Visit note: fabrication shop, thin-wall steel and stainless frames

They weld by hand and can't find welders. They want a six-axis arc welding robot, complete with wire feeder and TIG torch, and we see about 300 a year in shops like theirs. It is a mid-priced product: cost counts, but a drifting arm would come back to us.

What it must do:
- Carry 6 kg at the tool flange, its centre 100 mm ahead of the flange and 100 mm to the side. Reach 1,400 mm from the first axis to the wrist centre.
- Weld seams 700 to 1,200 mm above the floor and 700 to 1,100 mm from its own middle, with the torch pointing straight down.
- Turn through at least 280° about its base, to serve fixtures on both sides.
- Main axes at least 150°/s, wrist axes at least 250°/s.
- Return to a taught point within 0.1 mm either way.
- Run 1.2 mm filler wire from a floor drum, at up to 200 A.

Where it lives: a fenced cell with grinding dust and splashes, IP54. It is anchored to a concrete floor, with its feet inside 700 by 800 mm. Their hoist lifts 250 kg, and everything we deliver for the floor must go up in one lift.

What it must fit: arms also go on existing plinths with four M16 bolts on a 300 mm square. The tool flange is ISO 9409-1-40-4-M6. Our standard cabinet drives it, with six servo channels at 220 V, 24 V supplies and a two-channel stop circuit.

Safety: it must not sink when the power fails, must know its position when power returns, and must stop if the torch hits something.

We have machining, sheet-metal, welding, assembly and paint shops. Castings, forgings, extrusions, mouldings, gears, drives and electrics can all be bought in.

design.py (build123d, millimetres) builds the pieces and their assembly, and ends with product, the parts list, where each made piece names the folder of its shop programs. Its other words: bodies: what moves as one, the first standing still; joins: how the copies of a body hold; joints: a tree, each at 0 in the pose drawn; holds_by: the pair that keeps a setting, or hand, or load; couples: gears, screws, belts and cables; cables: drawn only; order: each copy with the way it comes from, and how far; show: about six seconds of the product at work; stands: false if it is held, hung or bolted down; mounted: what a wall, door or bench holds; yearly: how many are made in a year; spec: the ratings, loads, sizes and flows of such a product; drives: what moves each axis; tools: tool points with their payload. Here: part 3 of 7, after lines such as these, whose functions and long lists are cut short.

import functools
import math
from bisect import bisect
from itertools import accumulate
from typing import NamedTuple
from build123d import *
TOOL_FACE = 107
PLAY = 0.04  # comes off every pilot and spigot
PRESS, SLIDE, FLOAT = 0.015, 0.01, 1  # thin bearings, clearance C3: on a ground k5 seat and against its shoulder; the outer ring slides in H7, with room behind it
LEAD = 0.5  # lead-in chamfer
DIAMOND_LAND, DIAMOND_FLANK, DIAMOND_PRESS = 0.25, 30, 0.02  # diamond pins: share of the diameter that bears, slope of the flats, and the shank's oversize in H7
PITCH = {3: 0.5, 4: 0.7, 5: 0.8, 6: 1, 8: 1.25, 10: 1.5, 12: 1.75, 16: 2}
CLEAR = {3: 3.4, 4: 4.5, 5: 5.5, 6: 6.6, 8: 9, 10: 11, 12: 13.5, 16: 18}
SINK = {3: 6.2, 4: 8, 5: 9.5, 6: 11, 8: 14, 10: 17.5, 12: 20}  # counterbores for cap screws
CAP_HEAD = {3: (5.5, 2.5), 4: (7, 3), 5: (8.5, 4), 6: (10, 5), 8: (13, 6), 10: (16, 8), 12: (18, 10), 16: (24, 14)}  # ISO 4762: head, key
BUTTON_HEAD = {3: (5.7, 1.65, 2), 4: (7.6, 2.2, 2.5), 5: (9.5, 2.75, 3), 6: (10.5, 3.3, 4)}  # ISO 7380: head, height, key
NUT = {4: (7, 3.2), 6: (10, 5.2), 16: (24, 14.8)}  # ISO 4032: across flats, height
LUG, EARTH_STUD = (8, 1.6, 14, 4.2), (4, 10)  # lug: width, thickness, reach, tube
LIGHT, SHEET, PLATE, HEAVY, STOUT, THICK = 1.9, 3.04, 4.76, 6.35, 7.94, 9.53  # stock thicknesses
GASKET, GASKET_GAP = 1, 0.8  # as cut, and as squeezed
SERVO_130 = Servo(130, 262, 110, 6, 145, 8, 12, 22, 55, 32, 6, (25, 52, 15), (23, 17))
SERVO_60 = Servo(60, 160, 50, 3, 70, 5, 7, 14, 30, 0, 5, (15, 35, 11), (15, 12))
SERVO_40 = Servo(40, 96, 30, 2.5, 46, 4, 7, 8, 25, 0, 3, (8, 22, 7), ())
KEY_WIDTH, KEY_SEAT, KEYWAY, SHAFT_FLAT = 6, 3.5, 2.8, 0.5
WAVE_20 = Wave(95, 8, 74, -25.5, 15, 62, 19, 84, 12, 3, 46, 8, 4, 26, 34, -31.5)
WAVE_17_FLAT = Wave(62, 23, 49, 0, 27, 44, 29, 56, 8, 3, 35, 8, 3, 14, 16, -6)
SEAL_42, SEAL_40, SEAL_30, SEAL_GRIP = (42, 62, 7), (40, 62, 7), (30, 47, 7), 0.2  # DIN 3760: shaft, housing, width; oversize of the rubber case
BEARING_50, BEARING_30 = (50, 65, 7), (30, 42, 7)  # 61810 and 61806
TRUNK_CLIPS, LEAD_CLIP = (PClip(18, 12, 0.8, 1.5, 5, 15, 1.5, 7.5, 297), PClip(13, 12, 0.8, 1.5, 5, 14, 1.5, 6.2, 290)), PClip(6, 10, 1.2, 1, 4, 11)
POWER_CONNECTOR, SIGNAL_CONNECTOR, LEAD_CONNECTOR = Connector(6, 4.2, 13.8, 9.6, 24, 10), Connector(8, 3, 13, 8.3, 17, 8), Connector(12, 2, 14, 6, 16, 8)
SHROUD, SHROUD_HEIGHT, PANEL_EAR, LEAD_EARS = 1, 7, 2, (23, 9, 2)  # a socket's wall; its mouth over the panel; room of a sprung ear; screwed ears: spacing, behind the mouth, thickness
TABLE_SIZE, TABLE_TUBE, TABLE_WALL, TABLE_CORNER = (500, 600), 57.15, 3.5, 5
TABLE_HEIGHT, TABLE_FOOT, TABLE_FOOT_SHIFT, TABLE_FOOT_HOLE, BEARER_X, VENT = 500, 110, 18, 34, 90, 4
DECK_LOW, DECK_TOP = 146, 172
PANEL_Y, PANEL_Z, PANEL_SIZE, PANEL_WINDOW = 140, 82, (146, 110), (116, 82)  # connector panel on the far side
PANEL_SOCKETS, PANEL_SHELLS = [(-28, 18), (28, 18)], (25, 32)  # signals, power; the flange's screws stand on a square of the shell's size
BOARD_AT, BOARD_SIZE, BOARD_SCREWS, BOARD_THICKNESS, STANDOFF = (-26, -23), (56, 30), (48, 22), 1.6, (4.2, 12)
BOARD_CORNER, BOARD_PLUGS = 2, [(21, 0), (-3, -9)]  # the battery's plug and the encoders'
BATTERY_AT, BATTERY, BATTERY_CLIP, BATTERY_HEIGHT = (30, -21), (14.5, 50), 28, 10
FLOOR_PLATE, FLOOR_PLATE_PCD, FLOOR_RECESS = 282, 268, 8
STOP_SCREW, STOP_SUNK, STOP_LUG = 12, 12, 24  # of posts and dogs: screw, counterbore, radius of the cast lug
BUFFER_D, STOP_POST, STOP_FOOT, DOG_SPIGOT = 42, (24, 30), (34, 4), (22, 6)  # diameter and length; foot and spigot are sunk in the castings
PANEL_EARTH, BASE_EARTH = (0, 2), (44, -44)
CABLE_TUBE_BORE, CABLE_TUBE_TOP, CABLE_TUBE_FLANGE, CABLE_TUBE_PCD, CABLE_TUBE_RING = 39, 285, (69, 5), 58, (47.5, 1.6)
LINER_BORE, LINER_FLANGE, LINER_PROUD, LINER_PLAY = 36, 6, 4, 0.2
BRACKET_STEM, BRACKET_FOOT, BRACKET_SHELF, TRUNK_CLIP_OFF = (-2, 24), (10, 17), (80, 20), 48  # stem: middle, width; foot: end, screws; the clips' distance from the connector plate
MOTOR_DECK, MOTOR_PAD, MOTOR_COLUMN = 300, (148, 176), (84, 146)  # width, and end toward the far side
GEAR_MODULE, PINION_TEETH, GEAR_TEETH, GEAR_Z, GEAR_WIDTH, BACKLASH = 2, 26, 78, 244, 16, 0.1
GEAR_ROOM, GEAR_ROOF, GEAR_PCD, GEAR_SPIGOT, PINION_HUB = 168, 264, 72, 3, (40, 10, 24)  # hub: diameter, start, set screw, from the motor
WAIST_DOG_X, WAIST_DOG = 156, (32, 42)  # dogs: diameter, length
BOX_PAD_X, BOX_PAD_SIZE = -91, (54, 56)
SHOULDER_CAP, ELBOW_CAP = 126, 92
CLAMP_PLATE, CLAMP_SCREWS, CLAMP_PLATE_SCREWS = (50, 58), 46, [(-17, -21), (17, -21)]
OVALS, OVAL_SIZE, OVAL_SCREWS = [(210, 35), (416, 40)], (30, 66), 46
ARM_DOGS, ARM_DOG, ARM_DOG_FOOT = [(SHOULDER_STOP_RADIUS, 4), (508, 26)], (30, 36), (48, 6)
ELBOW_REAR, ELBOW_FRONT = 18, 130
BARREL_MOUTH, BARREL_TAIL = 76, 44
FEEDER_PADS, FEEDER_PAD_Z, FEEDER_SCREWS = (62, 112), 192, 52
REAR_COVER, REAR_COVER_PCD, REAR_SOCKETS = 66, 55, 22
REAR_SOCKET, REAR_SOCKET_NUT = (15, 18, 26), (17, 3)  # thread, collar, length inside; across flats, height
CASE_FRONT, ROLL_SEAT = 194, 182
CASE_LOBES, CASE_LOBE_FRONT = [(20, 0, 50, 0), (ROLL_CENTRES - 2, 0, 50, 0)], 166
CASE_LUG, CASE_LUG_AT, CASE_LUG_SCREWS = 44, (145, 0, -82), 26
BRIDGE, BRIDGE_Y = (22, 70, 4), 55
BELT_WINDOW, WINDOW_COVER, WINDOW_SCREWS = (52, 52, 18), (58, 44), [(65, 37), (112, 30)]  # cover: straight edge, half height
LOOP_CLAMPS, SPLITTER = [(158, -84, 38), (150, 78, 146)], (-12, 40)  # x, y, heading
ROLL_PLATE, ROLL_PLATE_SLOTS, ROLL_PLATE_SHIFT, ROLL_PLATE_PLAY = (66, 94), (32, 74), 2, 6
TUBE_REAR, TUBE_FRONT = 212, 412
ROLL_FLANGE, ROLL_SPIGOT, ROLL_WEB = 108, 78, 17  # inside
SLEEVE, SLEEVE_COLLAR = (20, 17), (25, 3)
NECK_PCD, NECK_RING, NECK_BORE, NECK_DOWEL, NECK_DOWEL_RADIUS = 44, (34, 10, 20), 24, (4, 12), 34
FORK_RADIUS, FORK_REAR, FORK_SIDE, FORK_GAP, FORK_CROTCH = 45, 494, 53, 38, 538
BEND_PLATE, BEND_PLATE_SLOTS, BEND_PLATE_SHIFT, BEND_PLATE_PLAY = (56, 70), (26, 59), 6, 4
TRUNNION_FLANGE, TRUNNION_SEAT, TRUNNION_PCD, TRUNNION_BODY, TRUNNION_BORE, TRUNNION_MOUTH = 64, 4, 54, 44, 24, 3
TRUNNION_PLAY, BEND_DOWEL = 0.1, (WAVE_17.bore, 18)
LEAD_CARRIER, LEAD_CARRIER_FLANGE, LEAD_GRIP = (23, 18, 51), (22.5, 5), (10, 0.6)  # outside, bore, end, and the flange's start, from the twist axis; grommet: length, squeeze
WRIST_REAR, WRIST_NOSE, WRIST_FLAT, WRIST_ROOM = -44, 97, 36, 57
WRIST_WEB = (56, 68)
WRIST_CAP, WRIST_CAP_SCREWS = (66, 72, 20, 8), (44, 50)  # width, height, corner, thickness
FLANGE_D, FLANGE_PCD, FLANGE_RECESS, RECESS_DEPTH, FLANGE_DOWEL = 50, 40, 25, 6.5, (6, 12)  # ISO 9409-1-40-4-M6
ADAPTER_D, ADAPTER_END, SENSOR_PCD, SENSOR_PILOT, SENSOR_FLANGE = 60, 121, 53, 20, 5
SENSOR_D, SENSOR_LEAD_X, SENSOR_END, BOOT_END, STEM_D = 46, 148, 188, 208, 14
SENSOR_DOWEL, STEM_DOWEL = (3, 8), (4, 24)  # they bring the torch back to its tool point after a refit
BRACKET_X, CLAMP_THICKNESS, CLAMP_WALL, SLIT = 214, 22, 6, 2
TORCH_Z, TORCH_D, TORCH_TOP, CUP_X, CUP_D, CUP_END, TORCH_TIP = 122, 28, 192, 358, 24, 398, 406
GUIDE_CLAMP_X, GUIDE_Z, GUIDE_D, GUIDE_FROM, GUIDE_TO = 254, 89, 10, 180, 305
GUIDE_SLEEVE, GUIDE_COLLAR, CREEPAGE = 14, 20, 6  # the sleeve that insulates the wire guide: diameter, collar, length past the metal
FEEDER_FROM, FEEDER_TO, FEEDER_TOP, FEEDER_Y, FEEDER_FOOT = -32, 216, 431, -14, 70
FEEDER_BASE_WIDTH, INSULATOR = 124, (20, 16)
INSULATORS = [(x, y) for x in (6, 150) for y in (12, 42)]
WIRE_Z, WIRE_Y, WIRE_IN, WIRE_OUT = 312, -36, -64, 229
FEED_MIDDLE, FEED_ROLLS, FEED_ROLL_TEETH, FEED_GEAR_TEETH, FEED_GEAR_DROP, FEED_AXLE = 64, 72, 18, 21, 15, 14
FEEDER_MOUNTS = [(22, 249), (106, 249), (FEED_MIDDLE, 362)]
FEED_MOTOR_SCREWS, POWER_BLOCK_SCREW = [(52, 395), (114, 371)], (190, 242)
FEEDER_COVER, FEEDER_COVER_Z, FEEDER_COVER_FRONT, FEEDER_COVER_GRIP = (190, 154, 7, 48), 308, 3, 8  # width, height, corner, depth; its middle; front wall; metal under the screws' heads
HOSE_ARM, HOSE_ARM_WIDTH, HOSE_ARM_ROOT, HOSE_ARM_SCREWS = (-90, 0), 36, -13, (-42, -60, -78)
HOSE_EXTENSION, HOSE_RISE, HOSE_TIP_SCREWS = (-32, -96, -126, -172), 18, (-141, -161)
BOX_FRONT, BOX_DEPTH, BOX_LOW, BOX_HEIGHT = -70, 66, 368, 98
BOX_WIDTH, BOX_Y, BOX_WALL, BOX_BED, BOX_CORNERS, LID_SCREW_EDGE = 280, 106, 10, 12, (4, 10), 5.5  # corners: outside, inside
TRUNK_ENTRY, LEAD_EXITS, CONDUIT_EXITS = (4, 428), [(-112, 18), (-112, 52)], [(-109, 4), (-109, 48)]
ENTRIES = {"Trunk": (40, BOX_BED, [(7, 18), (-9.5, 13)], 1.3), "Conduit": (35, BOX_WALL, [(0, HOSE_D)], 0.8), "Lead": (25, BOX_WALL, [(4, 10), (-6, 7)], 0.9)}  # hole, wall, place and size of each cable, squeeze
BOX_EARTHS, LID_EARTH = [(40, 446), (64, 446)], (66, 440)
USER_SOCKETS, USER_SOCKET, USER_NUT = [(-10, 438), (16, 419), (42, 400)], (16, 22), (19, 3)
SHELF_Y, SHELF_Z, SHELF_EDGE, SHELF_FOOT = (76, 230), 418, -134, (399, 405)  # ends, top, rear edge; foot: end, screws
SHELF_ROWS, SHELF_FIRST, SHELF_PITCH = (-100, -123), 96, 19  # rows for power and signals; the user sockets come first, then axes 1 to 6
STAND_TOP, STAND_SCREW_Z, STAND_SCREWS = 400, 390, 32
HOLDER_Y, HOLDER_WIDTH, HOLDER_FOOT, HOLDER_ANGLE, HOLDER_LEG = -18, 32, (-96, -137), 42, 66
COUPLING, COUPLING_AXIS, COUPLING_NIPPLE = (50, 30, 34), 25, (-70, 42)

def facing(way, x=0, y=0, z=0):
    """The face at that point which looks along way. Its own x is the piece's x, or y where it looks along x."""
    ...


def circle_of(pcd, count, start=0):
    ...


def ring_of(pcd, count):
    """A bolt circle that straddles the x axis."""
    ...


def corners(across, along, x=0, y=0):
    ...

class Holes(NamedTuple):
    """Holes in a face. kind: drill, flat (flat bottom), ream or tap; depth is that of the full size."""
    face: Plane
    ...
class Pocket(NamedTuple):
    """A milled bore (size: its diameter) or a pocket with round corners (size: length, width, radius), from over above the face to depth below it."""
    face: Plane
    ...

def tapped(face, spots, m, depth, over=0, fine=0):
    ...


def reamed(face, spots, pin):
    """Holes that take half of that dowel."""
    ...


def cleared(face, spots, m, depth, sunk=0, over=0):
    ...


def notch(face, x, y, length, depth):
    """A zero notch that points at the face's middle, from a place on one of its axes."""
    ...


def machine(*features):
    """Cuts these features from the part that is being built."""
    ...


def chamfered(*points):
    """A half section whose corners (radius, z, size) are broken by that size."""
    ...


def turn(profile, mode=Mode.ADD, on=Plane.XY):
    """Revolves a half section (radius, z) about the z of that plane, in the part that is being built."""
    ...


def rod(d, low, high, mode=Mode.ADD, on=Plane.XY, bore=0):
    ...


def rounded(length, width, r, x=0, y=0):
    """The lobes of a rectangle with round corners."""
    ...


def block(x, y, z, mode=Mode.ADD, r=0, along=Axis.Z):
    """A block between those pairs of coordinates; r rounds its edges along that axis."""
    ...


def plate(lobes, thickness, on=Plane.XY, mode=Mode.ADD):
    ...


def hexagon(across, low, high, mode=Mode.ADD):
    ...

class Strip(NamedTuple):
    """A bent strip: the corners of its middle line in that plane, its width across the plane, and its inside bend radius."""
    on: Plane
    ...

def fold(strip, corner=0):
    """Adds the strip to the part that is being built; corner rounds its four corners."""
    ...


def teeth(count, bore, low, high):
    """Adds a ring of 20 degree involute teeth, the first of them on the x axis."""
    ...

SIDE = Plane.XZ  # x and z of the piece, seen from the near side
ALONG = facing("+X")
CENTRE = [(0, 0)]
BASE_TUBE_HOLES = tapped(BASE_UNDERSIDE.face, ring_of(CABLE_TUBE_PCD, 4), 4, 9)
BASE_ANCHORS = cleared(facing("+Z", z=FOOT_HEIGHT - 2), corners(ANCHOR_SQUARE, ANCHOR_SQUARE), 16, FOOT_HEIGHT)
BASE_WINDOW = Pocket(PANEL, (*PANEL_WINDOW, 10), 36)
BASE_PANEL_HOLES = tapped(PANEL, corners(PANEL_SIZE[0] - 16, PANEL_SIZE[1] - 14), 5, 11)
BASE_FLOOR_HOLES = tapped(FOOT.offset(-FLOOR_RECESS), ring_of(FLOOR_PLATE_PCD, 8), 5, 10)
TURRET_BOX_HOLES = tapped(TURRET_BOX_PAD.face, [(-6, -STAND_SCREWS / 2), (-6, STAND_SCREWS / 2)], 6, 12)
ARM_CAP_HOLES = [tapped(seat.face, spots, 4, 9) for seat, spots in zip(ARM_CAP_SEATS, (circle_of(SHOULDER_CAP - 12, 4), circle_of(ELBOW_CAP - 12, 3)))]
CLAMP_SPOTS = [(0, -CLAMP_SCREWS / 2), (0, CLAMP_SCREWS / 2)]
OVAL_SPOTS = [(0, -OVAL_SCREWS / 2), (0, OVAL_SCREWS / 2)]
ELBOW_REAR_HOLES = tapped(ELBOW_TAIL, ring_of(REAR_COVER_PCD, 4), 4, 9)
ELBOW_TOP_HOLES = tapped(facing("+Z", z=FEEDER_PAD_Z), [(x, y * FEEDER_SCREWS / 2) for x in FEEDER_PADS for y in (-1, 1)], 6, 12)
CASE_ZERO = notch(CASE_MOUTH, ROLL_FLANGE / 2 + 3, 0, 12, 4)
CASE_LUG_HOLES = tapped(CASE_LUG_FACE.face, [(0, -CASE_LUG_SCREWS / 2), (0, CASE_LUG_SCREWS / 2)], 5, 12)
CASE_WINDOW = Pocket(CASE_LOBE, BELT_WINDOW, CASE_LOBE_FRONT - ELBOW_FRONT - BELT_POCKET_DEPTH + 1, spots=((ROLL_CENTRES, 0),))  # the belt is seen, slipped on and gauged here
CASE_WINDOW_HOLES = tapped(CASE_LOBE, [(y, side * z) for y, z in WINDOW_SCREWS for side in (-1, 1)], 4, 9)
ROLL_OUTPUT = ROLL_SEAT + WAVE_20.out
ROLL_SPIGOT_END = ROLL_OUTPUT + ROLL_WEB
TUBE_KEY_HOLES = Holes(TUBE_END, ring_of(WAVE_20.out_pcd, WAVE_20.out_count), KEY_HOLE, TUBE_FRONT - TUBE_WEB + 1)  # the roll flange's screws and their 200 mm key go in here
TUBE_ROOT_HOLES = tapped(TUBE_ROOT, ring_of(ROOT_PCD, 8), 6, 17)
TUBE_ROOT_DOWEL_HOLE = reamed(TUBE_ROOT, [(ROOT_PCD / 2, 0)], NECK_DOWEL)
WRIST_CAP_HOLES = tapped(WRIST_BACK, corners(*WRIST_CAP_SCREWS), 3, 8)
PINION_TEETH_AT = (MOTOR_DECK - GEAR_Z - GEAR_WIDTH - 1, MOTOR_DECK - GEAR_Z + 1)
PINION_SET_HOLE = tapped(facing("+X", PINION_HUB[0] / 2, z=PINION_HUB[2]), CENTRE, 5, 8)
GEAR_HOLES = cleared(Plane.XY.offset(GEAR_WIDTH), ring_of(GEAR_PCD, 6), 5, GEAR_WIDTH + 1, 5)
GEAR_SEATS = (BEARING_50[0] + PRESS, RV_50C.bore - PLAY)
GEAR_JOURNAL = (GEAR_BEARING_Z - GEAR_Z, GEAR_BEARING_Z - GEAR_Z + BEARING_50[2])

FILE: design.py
def pinion_blank(rim, stock=0):
    (low, high), hub, bore = PINION_TEETH_AT, PINION_HUB[0] / 2, SERVO_130.shaft / 2 - stock
    return chamfered((bore, PINION_HUB[1], 0.8), (hub, PINION_HUB[1], 1), (hub, low, 1), (rim, low), (rim, high), (bore, high, 0.8))


def gear_blank(rim, stock=0):
    (low, high), bore, journal, spigot = GEAR_JOURNAL, SEAL_42[0] / 2 + 1, *(d / 2 + stock for d in GEAR_SEATS)
    return chamfered((bore, -GEAR_SPIGOT, LEAD), (spigot, -GEAR_SPIGOT, LEAD), (spigot, 0), (rim, 0), (rim, GEAR_WIDTH), (27, GEAR_WIDTH, 1), (27, low), (journal, low), (journal, high, LEAD), (bore, high, LEAD))


def make_pinion():
    with BuildPart() as pinion:
        turn(pinion_blank(PINION_HUB[0] / 2 + 2))
        teeth(PINION_TEETH, PINION_HUB[0], *PINION_TEETH_AT)
        block((0, SERVO_130.shaft / 2 + KEYWAY), (-KEY_WIDTH / 2, KEY_WIDTH / 2), (0, PINION_TEETH_AT[1]), Mode.SUBTRACT)  # DIN 6885
        machine(PINION_SET_HOLE)
    return pinion.part


def make_centre_gear():
    with BuildPart() as gear:
        turn(gear_blank(GEAR_PCD / 2 + 12))
        teeth(GEAR_TEETH, GEAR_PCD + 20, 0, GEAR_WIDTH)
        machine(GEAR_HOLES)
    return gear.part


# ================================================================ turned pieces
def turned(profile, *features):
    with BuildPart() as piece:
        turn(profile)
        machine(*features)
    return piece.part


# the cable tube stands in the base and keeps the trunks off the turning gear
CABLE_TUBE_D, CABLE_TUBE_LENGTH = SEAL_42[0] - PLAY, CABLE_TUBE_TOP - DECK_LOW
CABLE_TUBE_HOLES = cleared(facing("-Z", z=-CABLE_TUBE_FLANGE[1]), BASE_TUBE_HOLES.spots, 4, CABLE_TUBE_FLANGE[1] + 1)
CABLE_TUBE_LINER_HOLES = tapped(CABLE_TUBE_HOLES.face, circle_of(CABLE_TUBE_PCD, 2), 4, CABLE_TUBE_FLANGE[1] + 2)


def cable_tube_profile(stock=0):
    bore, r, flange, back = CABLE_TUBE_BORE / 2, CABLE_TUBE_D / 2 + stock, CABLE_TUBE_FLANGE[0] / 2, -CABLE_TUBE_FLANGE[1]
    return chamfered((bore, back, LEAD), (flange, back, LEAD), (flange, 0, LEAD), (r, 0), (r, CABLE_TUBE_LENGTH, 0.8 + stock), (bore, CABLE_TUBE_LENGTH, 0.3))


def make_cable_tube():
    return turned(cable_tube_profile(), CABLE_TUBE_HOLES, CABLE_TUBE_LINER_HOLES)


# the acetal liner stands past both ends of the tube, so that the trunks touch no steel
LINER_FACE = CABLE_TUBE_HOLES.face.offset(LINER_FLANGE)
LINER_HOLES = [cleared(LINER_FACE, CABLE_TUBE_LINER_HOLES.spots, 4, LINER_FLANGE + 1), Holes(LINER_FACE, CABLE_TUBE_HOLES.spots, SINK[4], LINER_FLANGE + 1)]


def liner_profile():
    bore, r, flange, (back, seat), end = LINER_BORE / 2, (CABLE_TUBE_BORE - LINER_PLAY) / 2, CABLE_TUBE_FLANGE[0] / 2 + 1, (face.origin.Z for face in (LINER_FACE, CABLE_TUBE_HOLES.face)), CABLE_TUBE_LENGTH + LINER_PROUD
    return chamfered((bore, seat), (bore + 1, back + 2), (bore + 3, back), (flange, back, LEAD), (flange, seat, LEAD), (r, seat), (r, end, 0.3), (bore + 0.7, end), (bore, end - 2))


def make_tube_liner():
    return turned(liner_profile(), *LINER_HOLES)


def stop_bore(length, back):
    """The hole for a stop's screw, from the counterbore's mouth down."""
    return (SINK[STOP_SCREW] / 2, length), (SINK[STOP_SCREW] / 2, length - STOP_SUNK), (CLEAR[STOP_SCREW] / 2, length - STOP_SUNK), (CLEAR[STOP_SCREW] / 2, back)


def dog_profile(d, length, foot=()):
    spigot, back = (DOG_SPIGOT[0] - PLAY) / 2, LEAD - DOG_SPIGOT[1]
    root = [(foot[0] / 2, 0, LEAD), (foot[0] / 2, foot[1], 1), (d / 2, foot[1], 1)] if foot else [(d / 2, 0, LEAD)]
    return chamfered((spigot, back, LEAD), (spigot, 0), *root, (d / 2, length, 2), *stop_bore(length, back))


def make_waist_dog():
    return turned(dog_profile(*WAIST_DOG))


def make_arm_dog():
    """Its foot stands wholly on the arm: the shoulder's 13 kN and the screw's 30 kN press the casting with 65 MPa, and the post bends before the seat yields."""
    return turned(dog_profile(*ARM_DOG, ARM_DOG_FOOT))


def post_profile():
    foot, r, length = (STOP_FOOT[0] - PLAY) / 2, (STOP_POST[0] - PLAY) / 2, STOP_POST[1]
    return chamfered((foot, -STOP_FOOT[1], LEAD), (foot, 0, LEAD), (r, 0), (r, length, LEAD), *stop_bore(length, -STOP_FOOT[1]))


def make_stop_post():
    """The dog meets only the bonded sleeve, 9 thick, which takes the drive's peak torque (13 kN at the shoulder) or an overrun at half speed.
    A run into it at full speed bends the post, which is then changed."""
    return turned(post_profile())


ROLL_FLANGE_PROFILE = chamfered((SLEEVE[0] / 2, ROLL_OUTPUT), (WAVE_20.output / 2, ROLL_OUTPUT), (WAVE_20.output / 2, ROLL_OUTPUT - 3, LEAD), (WAVE_20.body / 2 + 1, ROLL_OUTPUT - 3), (WAVE_20.body / 2 + 1, CASE_FRONT + 1, LEAD),
                                (ROLL_FLANGE / 2, CASE_FRONT + 1, 1), (ROLL_FLANGE / 2, TUBE_REAR, 1), ((ROLL_SPIGOT - PLAY) / 2, TUBE_REAR), ((ROLL_SPIGOT - PLAY) / 2, ROLL_SPIGOT_END, 1),
                                (SLEEVE[0] / 2, ROLL_SPIGOT_END, LEAD))
ROLL_FLANGE_HOLES = cleared(Plane.XY.offset(ROLL_SPIGOT_END), TUBE_KEY_HOLES.spots, WAVE_20.out_screw, ROLL_WEB + 1)
ROLL_TUBE_HOLES = cleared(facing("-Z", z=CASE_FRONT + 1), TUBE_ROOT_HOLES.spots, 6, TUBE_REAR - CASE_FRONT, 6.5)
ROLL_DOWEL_HOLE = TUBE_ROOT_DOWEL_HOLE._replace(face=Plane.XY.offset(TUBE_REAR))
ROLL_ZERO = CASE_ZERO._replace(face=ROLL_TUBE_HOLES.face)


def make_roll_flange():
    return turned(ROLL_FLANGE_PROFILE, ROLL_FLANGE_HOLES, ROLL_TUBE_HOLES, ROLL_DOWEL_HOLE, ROLL_ZERO)


# the sleeve turns with the forearm and keeps the leads off the reducer's input
SLEEVE_TAIL = ELBOW_FRONT + 2 - ROLL_SPIGOT_END
SLEEVE_PROFILE = chamfered((SLEEVE[1] / 2, SLEEVE_TAIL, LEAD), (SLEEVE[0] / 2 - 0.25, SLEEVE_TAIL, 0.3), (SLEEVE[0] / 2 - 0.25, -ROLL_WEB - 1), ((SLEEVE[0] - PLAY) / 2, -ROLL_WEB), ((SLEEVE[0] - PLAY) / 2, 0),
                           (SLEEVE_COLLAR[0] / 2, 0), (SLEEVE_COLLAR[0] / 2, SLEEVE_COLLAR[1], LEAD), (SLEEVE[1] / 2, SLEEVE_COLLAR[1], 1))


def make_roll_sleeve():
    return turned(SLEEVE_PROFILE)


# the acetal ring centres fork and tube, and holds the leads off their bores
NECK_RING_PROFILE = chamfered((NECK_RING[2] / 2, 0, 2), ((NECK_RING[0] - PLAY) / 2, 0, LEAD), ((NECK_RING[0] - PLAY) / 2, NECK_RING[1], LEAD), (NECK_RING[2] / 2, NECK_RING[1], 2))


def make_neck_ring():
    return turned(NECK_RING_PROFILE)


TRUNNION_SHOULDER = FORK_SIDE - TRUNNION_SEAT - WRIST_FLAT
TRUNNION_HOLES = cleared(facing("-Z", z=-TRUNNION_SEAT), ring_of(TRUNNION_PCD, 4), 4, TRUNNION_SEAT + 1)


def trunnion_profile(stock=0):
    bore, flange, body, seat, end = TRUNNION_BORE / 2, TRUNNION_FLANGE / 2, (TRUNNION_BODY - TRUNNION_PLAY) / 2, (BEARING_30[0] + PRESS) / 2 + stock, TRUNNION_SHOULDER + BEARING_30[2]
    return chamfered((bore, -TRUNNION_SEAT, TRUNNION_MOUTH), (flange, -TRUNNION_SEAT, LEAD), (flange, 0, LEAD), (body, 0), (body, TRUNNION_SHOULDER - 2, LEAD),
                     (17, TRUNNION_SHOULDER - 2), (17, TRUNNION_SHOULDER), (seat, TRUNNION_SHOULDER), (seat, end, LEAD), (bore, end, 1))


def make_trunnion():
    """It is tightened last, and its play lets the bearing centre it on the reducer's axis."""
    return turned(trunnion_profile(), TRUNNION_HOLES)


# the carrier turns with the wrist inside the trunnion; the grommet in its mouth grips the twist motor's lead ahead of the plug
def lead_carrier_profile():
    (d, bore, end), (start, thickness), flange = LEAD_CARRIER, LEAD_CARRIER_FLANGE, (BEARING_30[1] - 2 * PLAY) / 2
    return chamfered((bore / 2, start, 0.3), (flange, start, 0.3), (flange, start + thickness, 0.3), (d / 2, start + thickness), (d / 2, end, LEAD), (bore / 2, end, 1))


def make_lead_carrier():
    return turned(lead_carrier_profile())


TWIST_OUTPUT = WRIST_WEB[1] + WAVE_17_FLAT.out
FLANGE_FACE = Plane.XY.offset(TOOL_FACE - TWIST_OUTPUT)
FLANGE_PROFILE = chamfered((0, -3), ((WAVE_17_FLAT.bore - PLAY) / 2, -3, LEAD), ((WAVE_17_FLAT.bore - PLAY) / 2, 0), (FLANGE_D / 2, 0, LEAD), (FLANGE_D / 2, FLANGE_FACE.origin.Z, LEAD),
                           (FLANGE_RECESS / 2, FLANGE_FACE.origin.Z, LEAD), (FLANGE_RECESS / 2, FLANGE_FACE.origin.Z - RECESS_DEPTH), (0, FLANGE_FACE.origin.Z - RECESS_DEPTH))
FLANGE_HOLES = cleared(FLANGE_FACE, ring_of(WAVE_17_FLAT.out_pcd, WAVE_17_FLAT.out_count), WAVE_17_FLAT.out_screw, 11, 3.5)
FLANGE_TOOL_HOLES = tapped(FLANGE_FACE, ring_of(FLANGE_PCD, 4), 6, 12)  # ISO 9409-1-40-4-M6
FLANGE_DOWEL_HOLE = Holes(FLANGE_FACE, [(FLANGE_PCD / 2, 0)], FLANGE_DOWEL[0], 11, "ream")
FLANGE_ZERO = notch(FLANGE_FACE, 0, -FLANGE_D / 2 - 3, 12, 5)


def make_tool_flange():
    return turned(FLANGE_PROFILE, FLANGE_HOLES, FLANGE_TOOL_HOLES, FLANGE_DOWEL_HOLE, FLANGE_ZERO)


ADAPTER_FACE = Plane.XY.offset(ADAPTER_END - TOOL_FACE)
ADAPTER_PROFILE = chamfered((0, -3.5), ((FLANGE_RECESS - PLAY) / 2, -3.5, LEAD), ((FLANGE_RECESS - PLAY) / 2, 0), (ADAPTER_D / 2, 0, 1), (ADAPTER_D / 2, ADAPTER_FACE.origin.Z, LEAD),
                            (SENSOR_PILOT / 2, ADAPTER_FACE.origin.Z, LEAD), (SENSOR_PILOT / 2, ADAPTER_FACE.origin.Z - 2.5), (0, ADAPTER_FACE.origin.Z - 2.5))
ADAPTER_HOLES = cleared(ADAPTER_FACE, FLANGE_TOOL_HOLES.spots, 6, 15, 7)
ADAPTER_SENSOR_HOLES = tapped(ADAPTER_FACE, circle_of(SENSOR_PCD, 6), 3, 8.5)
ADAPTER_DOWEL_HOLE = reamed(facing("-Z"), FLANGE_DOWEL_HOLE.spots, FLANGE_DOWEL)
ADAPTER_SENSOR_DOWEL_HOLE = reamed(ADAPTER_FACE, circle_of(SENSOR_PCD, 1, 90), SENSOR_DOWEL)


def make_sensor_adapter():
    return turned(ADAPTER_PROFILE, ADAPTER_HOLES, ADAPTER_SENSOR_HOLES, ADAPTER_DOWEL_HOLE, ADAPTER_SENSOR_DOWEL_HOLE)


# ================================================================ milled pieces
WRIST_CAP_SCREW_HOLES = cleared(Plane.XY.offset(WRIST_CAP[3]), WRIST_CAP_HOLES.spots, 3, WRIST_CAP[3] + 1, 4)
WRIST_CAP_EDGE = 3


def make_wrist_cap():
    with BuildPart() as cap:
        plate(rounded(*WRIST_CAP[:3]), WRIST_CAP[3])
        fillet(cap.faces().sort_by(Axis.Z)[-1].edges(), WRIST_CAP_EDGE)
        machine(WRIST_CAP_SCREW_HOLES)
    return cap.part


class TorchClamp(NamedTuple):
    """A bar with two slit bores, for the torch and for a rod of that size at that distance from the twist axis."""
    d: float
    at: float

    @property
    def screws(self):
        return TORCH_Z + TORCH_D / 2 + 5, self.at - self.d / 2 - 6

    @property
    def lobes(self):
        wide, narrow, (top, low) = TORCH_D / 2, STEM_D / 2, self.screws
        side = [(wide, top + 1), (wide, TORCH_Z - wide), (narrow, low - 1)]
        return [(x, y, CLAMP_WALL, 0) for x, y in side[::-1] + [(-x, y) for x, y in side]]

    @property
    def bores(self):
        return [Pocket(Plane.XY.offset(CLAMP_THICKNESS), d + PLAY, CLAMP_THICKNESS + 1, lead=LEAD, spots=((0, y),)) for d, y in ((TORCH_D, TORCH_Z), self)]

    @property
    def clearances(self):
        side = TORCH_D / 2 + CLAMP_WALL
        return [cleared(facing("-X", -side, y, CLAMP_THICKNESS / 2), CENTRE, 5, side - 1, side - grip) for y, grip in zip(self.screws, (9, 7))]

    @property
    def threads(self):
        return tapped(facing("-X", SLIT / 2, z=CLAMP_THICKNESS / 2), [(y, 0) for y in self.screws], 5, TORCH_D / 2 + CLAMP_WALL + 1, over=SLIT)


TORCH_BRACKET, GUIDE_CLAMP = TorchClamp(STEM_D, 0), TorchClamp(GUIDE_SLEEVE, GUIDE_Z)
BRACKET_GUIDE_HOLE = Holes(Plane.XY.offset(CLAMP_THICKNESS), [(0, GUIDE_Z)], GUIDE_SLEEVE + 2, CLAMP_THICKNESS + 1)
BRACKET_DOWEL_HOLE = Holes(facing("+X", STEM_D, z=CLAMP_THICKNESS / 2), CENTRE, STEM_DOWEL[0], 2 * STEM_D, "ream", over=1)


def torch_clamp(size, *features):
    with BuildPart() as clamp:
        plate(size.lobes, CLAMP_THICKNESS)
        machine(*size.bores, *size.clearances, size.threads, *features)
        for y, way in ((TORCH_Z, 1), (size.at, -1)):
            block((-SLIT / 2, SLIT / 2), (y, y + way * TORCH_D), (0, CLAMP_THICKNESS), Mode.SUBTRACT)
    return clamp.part


def make_torch_bracket():
    return torch_clamp(TORCH_BRACKET, BRACKET_GUIDE_HOLE, BRACKET_DOWEL_HOLE)


def make_guide_clamp():
    return torch_clamp(GUIDE_CLAMP)


# ================================================================ flat pieces, underside on z = 0
def top(thickness):
    return Plane.XY.offset(thickness)


def through(thickness, spots, m, thread=False, fine=0):
    return tapped(top(thickness), spots, m, thickness + 2.5 * (fine or PITCH[m]), fine=fine) if thread else cleared(top(thickness), spots, m, thickness + 1)


def flat(shape, thickness, *features):
    """shape: lobes, or the diameter of a disc."""
    with BuildPart() as piece:
        if isinstance(shape, list):
            plate(shape, thickness)
        else:
            rod(shape, 0, thickness)
        machine(*features)
    return piece.part


def opening(thickness, spots, size):
    return Pocket(top(thickness), size, thickness + 1, spots=tuple(spots))


def slots(thickness, spots, m, play):
    return opening(thickness, spots, (CLEAR[m] + play, CLEAR[m], CLEAR[m] / 2))


def make_shoulder_cap():
    return flat(SHOULDER_CAP, SHEET, through(SHEET, ARM_CAP_HOLES[0].spots, 4))


def make_elbow_cap():
    return flat(ELBOW_CAP, SHEET, through(SHEET, ARM_CAP_HOLES[1].spots, 4))


def make_clamp_plate():
    return flat(rounded(*CLAMP_PLATE, 9), SHEET, through(SHEET, CLAMP_SPOTS + CLAMP_PLATE_SCREWS, 5))


def make_oval_cover():
    return flat([(0, y * (OVAL_SIZE[1] - OVAL_SIZE[0]) / 2, OVAL_SIZE[0] / 2, 0) for y in (-1, 1)], SHEET, through(SHEET, OVAL_SPOTS, 5))


REAR_COVER_HOLES = through(PLATE, ELBOW_REAR_HOLES.spots, 4)

REAR_SOCKET_HOLES = Holes(top(PLATE), circle_of(REAR_SOCKETS, 2, -45), REAR_SOCKET[0] + 0.3, PLATE + 1)


def make_rear_cover():
    return flat(REAR_COVER, PLATE, REAR_COVER_HOLES, REAR_SOCKET_HOLES)


ROLL_MOTOR_HOLES = through(HEAVY, ring_of(SERVO_60.pcd, 4), SERVO_60.screw, True)


def make_rear_gasket():
    return flat(REAR_COVER, GASKET, opening(GASKET, CENTRE, BARREL_TAIL), through(GASKET, ELBOW_REAR_HOLES.spots, 4))


def make_wrist_gasket():
    return flat(rounded(*WRIST_CAP[:3]), GASKET, opening(GASKET, CENTRE, WRIST_ROOM), through(GASKET, WRIST_CAP_HOLES.spots, 3))


def make_belt_bridge():
    """Bonded flush across the belt's room, under the gap between elbow housing and motor plate; both lap it by 7."""
    return flat(rounded(BRIDGE[0] - 0.4, BRIDGE[1] - 0.4, BRIDGE[2]), SHEET)


def make_roll_plate():
    """It slides 3 each way."""
    return flat(rounded(*ROLL_PLATE, 6, ROLL_PLATE_SHIFT), HEAVY, opening(HEAVY, CENTRE, SERVO_60.pilot + 0.3), ROLL_MOTOR_HOLES, slots(HEAVY, corners(*ROLL_PLATE_SLOTS), 5, ROLL_PLATE_PLAY))


WINDOW_LOBES = [(CASE_LOBES[1][0], 0, WINDOW_COVER[1], 0), *((WINDOW_COVER[0] + 6, side * (WINDOW_COVER[1] - 6), 6, 0) for side in (1, -1))]


def make_window_cover():
    return flat(WINDOW_LOBES, SHEET, through(SHEET, CASE_WINDOW_HOLES.spots, 4))


def make_window_gasket():
    return flat(WINDOW_LOBES, GASKET, opening(GASKET, CASE_WINDOW.spots, BELT_WINDOW), through(GASKET, CASE_WINDOW_HOLES.spots, 4))


BEND_MOTOR_HOLES = through(SHEET, ring_of(SERVO_40.pcd, 4), SERVO_40.screw)


def make_bend_plate():
    return flat(rounded(*BEND_PLATE, 8, BEND_PLATE_SHIFT), SHEET, opening(SHEET, CENTRE, SERVO_40.pilot + 0.3), BEND_MOTOR_HOLES, slots(SHEET, corners(*BEND_PLATE_SLOTS, BEND_PLATE_SHIFT), 4, BEND_PLATE_PLAY))


PANEL_SOCKET_HOLES = through(SHEET, [spot for at, shell in zip(PANEL_SOCKETS, PANEL_SHELLS) for spot in corners(shell, shell, *at)], 3, True)
PANEL_STANDOFF_HOLES = Holes(top(SHEET), corners(*BOARD_SCREWS, *BOARD_AT), STANDOFF[0], SHEET + 1)
PANEL_CLIP_HOLES = through(SHEET, [(BATTERY_AT[0], BATTERY_AT[1] + y * BATTERY_CLIP / 2) for y in (-1, 1)], 3, True)
PANEL_EARTH_HOLE = Holes(top(SHEET), [PANEL_EARTH], EARTH_STUD[0], SHEET + 1)
PANEL_BRACKET_HOLES = through(SHEET, [(BRACKET_STEM[0] + side * BRACKET_STEM[1] / 4, BRACKET_FOOT[1]) for side in (-1, 1)], 4, True)


def make_connector_plate():
    sockets = [opening(SHEET, [spot], shell + 0.5) for spot, shell in zip(PANEL_SOCKETS, PANEL_SHELLS)]
    return flat(rounded(*PANEL_SIZE, 8), SHEET, through(SHEET, BASE_PANEL_HOLES.spots, 5), *sockets, PANEL_SOCKET_HOLES, PANEL_STANDOFF_HOLES, PANEL_CLIP_HOLES, PANEL_EARTH_HOLE, PANEL_BRACKET_HOLES)


def make_panel_gasket():
    return flat(rounded(*PANEL_SIZE, 8), GASKET, opening(GASKET, CENTRE, BASE_WINDOW.size), through(GASKET, BASE_PANEL_HOLES.spots, 5))


def make_floor_plate():
    return flat(FLOOR_PLATE, SHEET, through(SHEET, BASE_FLOOR_HOLES.spots, 5))


def make_floor_gasket():
    return flat(FLOOR_PLATE, GASKET, opening(GASKET, CENTRE, 2 * FLOOR_PLATE_PCD - FLOOR_PLATE), through(GASKET, BASE_FLOOR_HOLES.spots, 5))


def make_battery_board():
    return flat(rounded(*BOARD_SIZE, BOARD_CORNER), BOARD_THICKNESS, Holes(top(BOARD_THICKNESS), corners(*BOARD_SCREWS), 3.2, BOARD_THICKNESS + 1))


LOOP_CLAMP_HOLES = through(HEAVY, [tuple(Vector(x, y) + Vector(spot).rotate(Axis.Z, heading))[:2] for x, y, heading in LOOP_CLAMPS for spot in CLAMP_SPOTS], 5, True)
LOOP_LUG_HOLES = through(HEAVY, [(CASE_LUG_AT[0], y) for x, y in CASE_LUG_HOLES.spots], 5)


def make_loop_plate():
    return flat([(*LOOP_CLAMP_HOLES.spots[k], 9, 0) for k in (0, 2, 3, 1)], HEAVY, LOOP_CLAMP_HOLES, LOOP_LUG_HOLES)


HOSE_ROOT_SPOTS = [(HOSE_ARM_ROOT, y * HOSE_ARM_WIDTH / 4) for y in (-1, 1)]
FEEDER_BASE_HOLES = through(THICK, INSULATORS + HOSE_ROOT_SPOTS, 6, True)
FEEDER_BASE_SCREW_HOLES = through(THICK, ELBOW_TOP_HOLES.spots, 6)
HOSE_ARM_HOLES = through(HEAVY, [(x, 0) for x in HOSE_ARM_SCREWS], 6, True)


def make_feeder_base():
    return flat(rounded(FEEDER_TO - FEEDER_FROM, FEEDER_BASE_WIDTH, 5, (FEEDER_FROM + FEEDER_TO) / 2), THICK, FEEDER_BASE_SCREW_HOLES, FEEDER_BASE_HOLES)


def make_hose_arm():
    return flat(rounded(HOSE_ARM[1] - HOSE_ARM[0], HOSE_ARM_WIDTH, 3, sum(HOSE_ARM) / 2), HEAVY, through(HEAVY, HOSE_ROOT_SPOTS, 6), HOSE_ARM_HOLES)


# ================================================================ junction box, drawn where it sits on the turret
def from_rear(spots):
    """Places (y, z) on a face that looks along -x."""
    return [(y, -z) for y, z in spots]


BOX_TOP, BOX_REAR = BOX_LOW + BOX_HEIGHT, BOX_FRONT - BOX_DEPTH
BOX_MIDDLE = from_rear([(BOX_Y, BOX_LOW + BOX_HEIGHT / 2)])
BOX_RIM, BOX_INSIDE, BOX_FACE, BOX_ROOF, BOX_FLOOR = facing("-X", BOX_REAR), facing("-X", BOX_FRONT - BOX_BED), facing("+X", BOX_FRONT), top(BOX_TOP), facing("-Z", z=BOX_LOW)
BOX_LOBES = rounded(BOX_WIDTH, BOX_HEIGHT, BOX_CORNERS[0], *BOX_MIDDLE[0])
BOX_ROOM = Pocket(BOX_RIM, (BOX_WIDTH - 2 * BOX_WALL, BOX_HEIGHT - 2 * BOX_WALL, BOX_CORNERS[1]), BOX_DEPTH - BOX_BED, spots=tuple(BOX_MIDDLE))
BOX_LID_HOLES = tapped(BOX_RIM, from_rear((BOX_Y + k * (BOX_WIDTH / 2 - LID_SCREW_EDGE), z) for k in (-1, 0, 1) for z in (BOX_LOW + LID_SCREW_EDGE, BOX_TOP - LID_SCREW_EDGE)), 4, 10)
BOX_STAND_HOLES = cleared(BOX_INSIDE, from_rear((y * STAND_SCREWS / 2, STAND_SCREW_Z) for y in (-1, 1)), 6, BOX_BED + 1)
BOX_SHELF_HOLES = tapped(BOX_INSIDE, from_rear([(SHELF_Y[0] + 6, SHELF_FOOT[1]), (SHELF_Y[1] - 6, SHELF_FOOT[1])]), 4, 7.5)
BOX_EARTH_HOLES = tapped(BOX_INSIDE, from_rear(BOX_EARTHS), 4, 7.5)
BOX_HOLDER_HOLES = tapped(BOX_ROOF, [(HOLDER_FOOT[0] - 9, HOLDER_Y + y * HOLDER_WIDTH / 4) for y in (-1, 1)], 5, BOX_WALL + 5)
BOX_ENTRIES = {name: Holes(face, spots, ENTRIES[name][0], ENTRIES[name][1] + 1, "flat")
               for name, face, spots in (("Trunk", BOX_FACE, [TRUNK_ENTRY]), ("Conduit", BOX_FLOOR, from_rear(CONDUIT_EXITS)), ("Lead", BOX_ROOF, LEAD_EXITS))}
LID_EARTH_HOLE = Holes(top(SHEET), from_rear([LID_EARTH]), EARTH_STUD[0], SHEET + 1)


def make_junction_box():
    with BuildPart() as box:
        plate(BOX_LOBES, BOX_DEPTH, BOX_RIM.offset(-BOX_DEPTH))
        machine(BOX_ROOM, BOX_LID_HOLES, BOX_STAND_HOLES, BOX_SHELF_HOLES, BOX_EARTH_HOLES, BOX_HOLDER_HOLES, *BOX_ENTRIES.values())
    return box.part


def make_box_gasket():
    return flat(BOX_LOBES, GASKET, opening(GASKET, BOX_MIDDLE, BOX_ROOM.size), through(GASKET, BOX_LID_HOLES.spots, 4))


def make_box_lid():
    return flat(BOX_LOBES, SHEET, through(SHEET, BOX_LID_HOLES.spots, 4), opening(SHEET, from_rear(USER_SOCKETS), USER_SOCKET[0] + 0.3), LID_EARTH_HOLE)


# ================================================================ table: square tubes about z, MAG welded and then powder coated
LEG_SPAN = [side - TABLE_TUBE for side in TABLE_SIZE]
LEG_LENGTH, SHORT_RAIL, LONG_RAIL = TABLE_HEIGHT - 2 * THICK, *(span - TABLE_TUBE for span in LEG_SPAN)
RAIL_VENT = Holes(facing("+Y", y=TABLE_TUBE / 2), CENTRE, VENT, TABLE_WALL + 1)


def make_table_tube(length, *features):
    with BuildPart() as tube:
        with BuildSketch():
            RectangleRounded(TABLE_TUBE, TABLE_TUBE, TABLE_CORNER)
            RectangleRounded(TABLE_TUBE - 2 * TABLE_WALL, TABLE_TUBE - 2 * TABLE_WALL, TABLE_CORNER - TABLE_WALL, mode=Mode.SUBTRACT)
        extrude(amount=length / 2, both=True)
        machine(*features)
    return tube.part


def make_table_leg():
    return make_table_tube(LEG_LENGTH)


def make_short_rail():
    return make_table_tube(SHORT_RAIL, RAIL_VENT)


def make_long_rail():
    return make_table_tube(LONG_RAIL, RAIL_VENT)


TABLE_LOBES, TABLE_ANCHORS = rounded(*TABLE_SIZE, TABLE_CORNER), through(THICK, BASE_ANCHORS.spots, 16)


def make_table_top():
    # the base is levelled on its four screws and shimmed, which takes up what the welds have drawn
    return flat(TABLE_LOBES, THICK, TABLE_ANCHORS)


def make_table_foot():
    """The first hole vents the leg, the second takes an M12 floor anchor."""
    return flat(rounded(TABLE_FOOT, TABLE_FOOT, 8, TABLE_FOOT_SHIFT, TABLE_FOOT_SHIFT), THICK, through(THICK, [(0, 0), (TABLE_FOOT_SHIFT + TABLE_FOOT_HOLE, TABLE_FOOT_SHIFT + TABLE_FOOT_HOLE)], 12))


# ================================================================ bent pieces, drawn where they sit on their link
def bent(strip, corner, *features):
    with BuildPart() as piece:
        fold(strip, corner)
        machine(*features)
    return piece.part


HOSE_UNDER = FEEDER_PAD_Z - HEAVY - PLATE
HOSE_STRIP = Strip(SIDE, [(x, HOSE_UNDER + PLATE / 2 + rise) for x, rise in zip(HOSE_EXTENSION, (0, 0, HOSE_RISE, HOSE_RISE))], HOSE_ARM_WIDTH, PLATE, 5)
HOSE_STRIP_HOLES = cleared(facing("-Z", z=HOSE_UNDER), HOSE_ARM_HOLES.spots, 6, PLATE + 1)
HOSE_TIP_HOLES = cleared(top(HOSE_UNDER + PLATE + HOSE_RISE), [(x, 0) for x in HOSE_TIP_SCREWS], 6, PLATE + 1)


def make_hose_extension():
    return bent(HOSE_STRIP, 3, HOSE_STRIP_HOLES, HOSE_TIP_HOLES)


FEEDER_SOLE = FEEDER_PAD_Z + THICK + INSULATOR[1]
FEEDER_FACE = facing("-Y", y=FEEDER_Y)
FEED_GEAR_AT = (FEED_MIDDLE, WIRE_Z - FEED_ROLL_TEETH * GEAR_MODULE / 2 - FEED_GEAR_DROP)
FEEDER_STRIP = Strip(facing("+X", (FEEDER_FROM + FEEDER_TO) / 2), [(FEEDER_Y + FEEDER_FOOT, FEEDER_SOLE + SHEET / 2), (FEEDER_Y + SHEET / 2, FEEDER_SOLE + SHEET / 2), (FEEDER_Y + SHEET / 2, FEEDER_TOP)], FEEDER_TO - FEEDER_FROM, SHEET, 4)
FEEDER_FOOT_HOLES = cleared(top(FEEDER_SOLE + SHEET), INSULATORS, 6, SHEET + 1)
FEEDER_BACK_HOLES = cleared(FEEDER_FACE, [*FEED_MOTOR_SCREWS, POWER_BLOCK_SCREW], 6, SHEET + 1)
FEEDER_COVER_HOLES = cleared(top(FEEDER_COVER[3]), corners(FEEDER_COVER[0] - 2 * FEEDER_COVER[2], FEEDER_COVER[1] - 2 * FEEDER_COVER[2]), 4, FEEDER_COVER[3] + 1, FEEDER_COVER[3] - FEEDER_COVER_GRIP)
FEEDER_COVER_THREADS = tapped(FEEDER_FACE, [(FEED_MIDDLE + x, FEEDER_COVER_Z + z) for x, z in FEEDER_COVER_HOLES.spots], 4, SHEET + 2)


def make_feeder_plate():
    return bent(FEEDER_STRIP, 3, FEEDER_FOOT_HOLES, cleared(FEEDER_FACE, FEEDER_MOUNTS, 6, SHEET + 1), FEEDER_BACK_HOLES, FEEDER_COVER_THREADS, Pocket(FEEDER_FACE, FEED_AXLE + 6, SHEET + 1, spots=(FEED_GEAR_AT,)))


STAND_STRIP = Strip(SIDE, [(BOX_PAD_X - BOX_PAD_SIZE[0] / 2 + 8, MOTOR_DECK + STOUT / 2), (BOX_FRONT + STOUT / 2, MOTOR_DECK + STOUT / 2), (BOX_FRONT + STOUT / 2, STAND_TOP)], BOX_PAD_SIZE[1] - 4, STOUT, 12)
STAND_FOOT_HOLES = cleared(TURRET_BOX_HOLES.face.offset(STOUT), TURRET_BOX_HOLES.spots, 6, STOUT + 1)
STAND_BOX_HOLES = tapped(BOX_FACE.offset(STOUT), [(y, -z) for y, z in BOX_STAND_HOLES.spots], 6, STOUT + 2.5)


def make_box_stand():
    return bent(STAND_STRIP, 3, STAND_FOOT_HOLES, STAND_BOX_HOLES)


HOLDER_KNEE = Pos(HOLDER_FOOT[1], HOLDER_Y, BOX_TOP + PLATE / 2) * Rot(0, HOLDER_ANGLE, 0)
HOLDER_TIP = (HOLDER_KNEE * Pos(-HOLDER_LEG, 0, 0)).position
HOLDER_SEAT = Plane(HOLDER_KNEE * Pos(COUPLING[0] / 2 - HOLDER_LEG, -HOLDER_WIDTH, PLATE / 2))
HOLDER_STRIP = Strip(facing("-Y", y=HOLDER_Y), [*((x, BOX_TOP + PLATE / 2) for x in HOLDER_FOOT), (HOLDER_TIP.X, HOLDER_TIP.Z)], HOLDER_WIDTH, PLATE, 5)
HOLDER_FOOT_HOLES = cleared(BOX_ROOF.offset(PLATE), BOX_HOLDER_HOLES.spots, 5, PLATE + 1)
HOLDER_LEG_HOLES = cleared(HOLDER_SEAT, circle_of(COUPLING[0] / 2, 2), 5, PLATE + 1)


def make_conduit_holder():
    """A wing of its leg carries the coupling beside the box, so that the supply conduit has a free run down"""
    with BuildPart() as holder:
        fold(HOLDER_STRIP, 3)
        plate(rounded(COUPLING[0], 1.5 * HOLDER_WIDTH, 3, 0, HOLDER_WIDTH / 4), PLATE, HOLDER_SEAT.offset(-PLATE))
        machine(HOLDER_FOOT_HOLES, HOLDER_LEG_HOLES)
    return holder.part


# the bracket stands on the inside of the connector plate, and its two clips take the trunks' twist off the sockets
BRACKET_TOP = facing("-Y", y=PANEL_SOCKETS[1][1] + TRUNK_CLIPS[0].height, z=-TRUNK_CLIP_OFF)
BRACKET_STRIP = Strip(facing("+X", BRACKET_STEM[0]), [(BRACKET_FOOT[0], -SHEET / 2), *((BRACKET_TOP.origin.Y + SHEET / 2, z) for z in (-SHEET / 2, -TRUNK_CLIP_OFF))], BRACKET_STEM[1], SHEET, 3)
BRACKET_FOOT_HOLES = cleared(facing("-Z", z=-SHEET), [(x, -y) for x, y in PANEL_BRACKET_HOLES.spots], 4, SHEET + 1)
BRACKET_CLIP_HOLES = tapped(BRACKET_TOP, [(x - math.copysign(clip.screw, x), 0) for (x, y), clip in zip(PANEL_SOCKETS[::-1], TRUNK_CLIPS)], 4, SHEET + 2)  # an M4 head passes the large clip's loop


def make_trunk_bracket():
    with BuildPart() as bracket:
        fold(BRACKET_STRIP, 3)
        plate(rounded(*BRACKET_SHELF, 3), SHEET, BRACKET_TOP.offset(-SHEET))
        machine(BRACKET_FOOT_HOLES, BRACKET_CLIP_HOLES)
    return bracket.part


# 100 ways for the 84 that are needed: each axis has 6 for phases, earth and brake and 8 for encoder and screen, the user sockets have 16
SHELF_SPOTS = {POWER_CONNECTOR: [(SHELF_ROWS[0], SHELF_FIRST + k * SHELF_PITCH) for k in range(1, 7)],
               SIGNAL_CONNECTOR: [(SHELF_ROWS[1], SHELF_FIRST + k * SHELF_PITCH) for k in range(1, 7)] + [(x, SHELF_FIRST) for x in SHELF_ROWS]}
SHELF_BACK = BOX_INSIDE.origin.X - LIGHT / 2
SHELF_STRIP = Strip(facing("-Y", y=sum(SHELF_Y) / 2), [(SHELF_BACK, SHELF_FOOT[0]), (SHELF_BACK, SHELF_Z - LIGHT / 2), (SHELF_EDGE, SHELF_Z - LIGHT / 2)], SHELF_Y[1] - SHELF_Y[0], LIGHT, 2)
SHELF_FOOT_HOLES = cleared(BOX_INSIDE.offset(LIGHT), BOX_SHELF_HOLES.spots, 4, LIGHT + 1)
SHELF_CUTOUTS = [Pocket(top(SHELF_Z), (size.length + 2 * SHROUD + 0.3, size.width + 2 * (SHROUD + PANEL_EAR), 0.5), LIGHT + 1, spots=tuple(spots)) for size, spots in SHELF_SPOTS.items()]


def make_connector_shelf():
    return bent(SHELF_STRIP, 3, SHELF_FOOT_HOLES, *SHELF_CUTOUTS)


# ================================================================ standard parts
@functools.cache
def make_screw(standard, m, length):
    tip = chamfered((m / 2, 0), (m / 2, -length, 0.6 * PITCH[m]), (0, -length))[:0:-1]
    with BuildPart() as screw:
        if standard == "ISO4762":
            (head, key), height = CAP_HEAD[m], m
            turn(chamfered(*tip, (m / 2, 0), (head / 2, 0), (head / 2, m, m / 10), (0, m)))
        elif standard == "ISO7380":
            head, height, key = BUTTON_HEAD[m]
            with BuildSketch(SIDE):
                with BuildLine():
                    Polyline((0.7 * key, height), (0, height), *tip, (m / 2, 0), (head / 2, 0), (head / 2, 0.15 * height))
                    RadiusArc((head / 2, 0.15 * height), (0.7 * key, height), -0.55 * head)
                make_face()
            revolve(axis=Axis.Z)
        else:
            key, height = m / 2, 0
            turn([*tip, (m / 2, 0), (0, 0)])
        hexagon(key, height - (0.55 if standard == "ISO4762" else 0.36) * m, height, Mode.SUBTRACT)
    return screw.part


def make_nut(m):
    with BuildPart() as nut:
        hexagon(NUT[m][0], 0, NUT[m][1])
        rod(m, 0, NUT[m][1], Mode.SUBTRACT)
    return nut.part


def make_ring(bore, outside, width):
    return turned([(bore / 2, 0), (outside / 2, 0), (outside / 2, width), (bore / 2, width)])


def make_dowel(d, length):
    return turned(chamfered((0, 0), (d / 2, 0, d / 10), (d / 2, length, d / 10), (0, length)))


def make_diamond_pin(d, length):
    """The round shank above is pressed in. The head below bears on two lands across y, so it clocks the joint and floats along x, toward the pilot or dowel that centres it."""
    r, shank, land, middle = (d - PLAY) / 2, (d + DIAMOND_PRESS) / 2, DIAMOND_LAND * d / 2, length / 2
    ridge_x = land + r * math.tan(math.radians(DIAMOND_FLANK))
    with BuildPart() as pin:
        turn(chamfered((0, 0), (r, 0, d / 10), (r, middle), (shank, middle), (shank, length, d / 10), (0, length)))
        with BuildSketch():
            Circle(d)
            Polygon((ridge_x, 0), (land, r), (-land, r), (-ridge_x, 0), (-land, -r), (land, -r), align=None, mode=Mode.SUBTRACT)
        extrude(amount=middle, mode=Mode.SUBTRACT)
    return pin.part


def make_spring_pin(d, length):
    with BuildPart() as pin:
        turn(chamfered((d / 2 - 1, 0), (d / 2, 0, LEAD), (d / 2, length, LEAD), (d / 2 - 1, length)))
        block((0, d), (-0.3, 0.3), (0, length), Mode.SUBTRACT)
    return pin.part


def make_o_ring(bore, cord):
    with BuildPart() as ring:
        Torus((bore + cord) / 2, cord / 2)
    return ring.part


def make_lip_seal(shaft, housing, width):
    """Its back lies on z = 0, its lip looks along +z."""
    r, out = shaft / 2, (housing + SEAL_GRIP) / 2
    return turned(chamfered((r + 1.5, 0), (out, 0, LEAD), (out, width), (out - 1.6, width), (out - 1.6, 1.8), (r + 3, 1.8), (r + 3, width - 1), (r + 1, width - 1), (r - 0.15, width - 2.4)))


def make_bearing_ring(bore, outside, width, inner):
    """The inner ring carries the balls and the seals, which run in the outer ring's race."""
    middle = (bore + outside) / 4
    race = lambda gap: [(middle + 1.2 + gap, 0), (middle + 1.2 + gap, 1.8 - gap), (middle + 2.4 + gap, width / 2), (middle + 1.2 + gap, width - 1.8 + gap), (middle + 1.2 + gap, width)]
    if inner:
        return turned(chamfered((bore / 2, 0, 0.3), (middle - 0.9, 0), (middle - 0.9, 0.5), (middle + 1.2, 0.5), *race(0)[1:-1], (middle + 1.2, width - 0.5), (middle - 0.9, width - 0.5), (middle - 0.9, width), (bore / 2, width, 0.3)))
    return turned(chamfered((outside / 2, 0, 0.3), (outside / 2, width, 0.3), *race(0.04)[::-1]))


def make_key(length):
    with BuildPart() as key:
        with BuildSketch(ALONG):
            SlotOverall(length, KEY_WIDTH, rotation=90)
        extrude(amount=KEY_WIDTH)
    return key.part


def make_screw_plug():
    with BuildPart() as plug:
        turn(chamfered((0, -8), (5, -8, 0.7), (5, 0), (7, 0), (7, 3, LEAD), (0, 3)))  # DIN 908, M10 x 1
        hexagon(5, -2, 3, Mode.SUBTRACT)
    return plug.part


def make_stud(m, length):
    return turned(chamfered((0, 0), (m / 2, 0), (m / 2, length, 0.45), (0, length)))


def make_lug():
    """Its wire leaves along +x."""
    width, thickness, reach, tube = LUG
    with BuildPart() as lug:
        rod(width, 0, thickness)
        block((0, reach / 2 + 1), (-tube / 2, tube / 2), (0, thickness))
        rod(tube, reach / 2, reach, on=facing("+X", z=tube / 2 + 0.05))
        rod(EARTH_STUD[0] + 0.3, 0, thickness, Mode.SUBTRACT)
    return lug.part
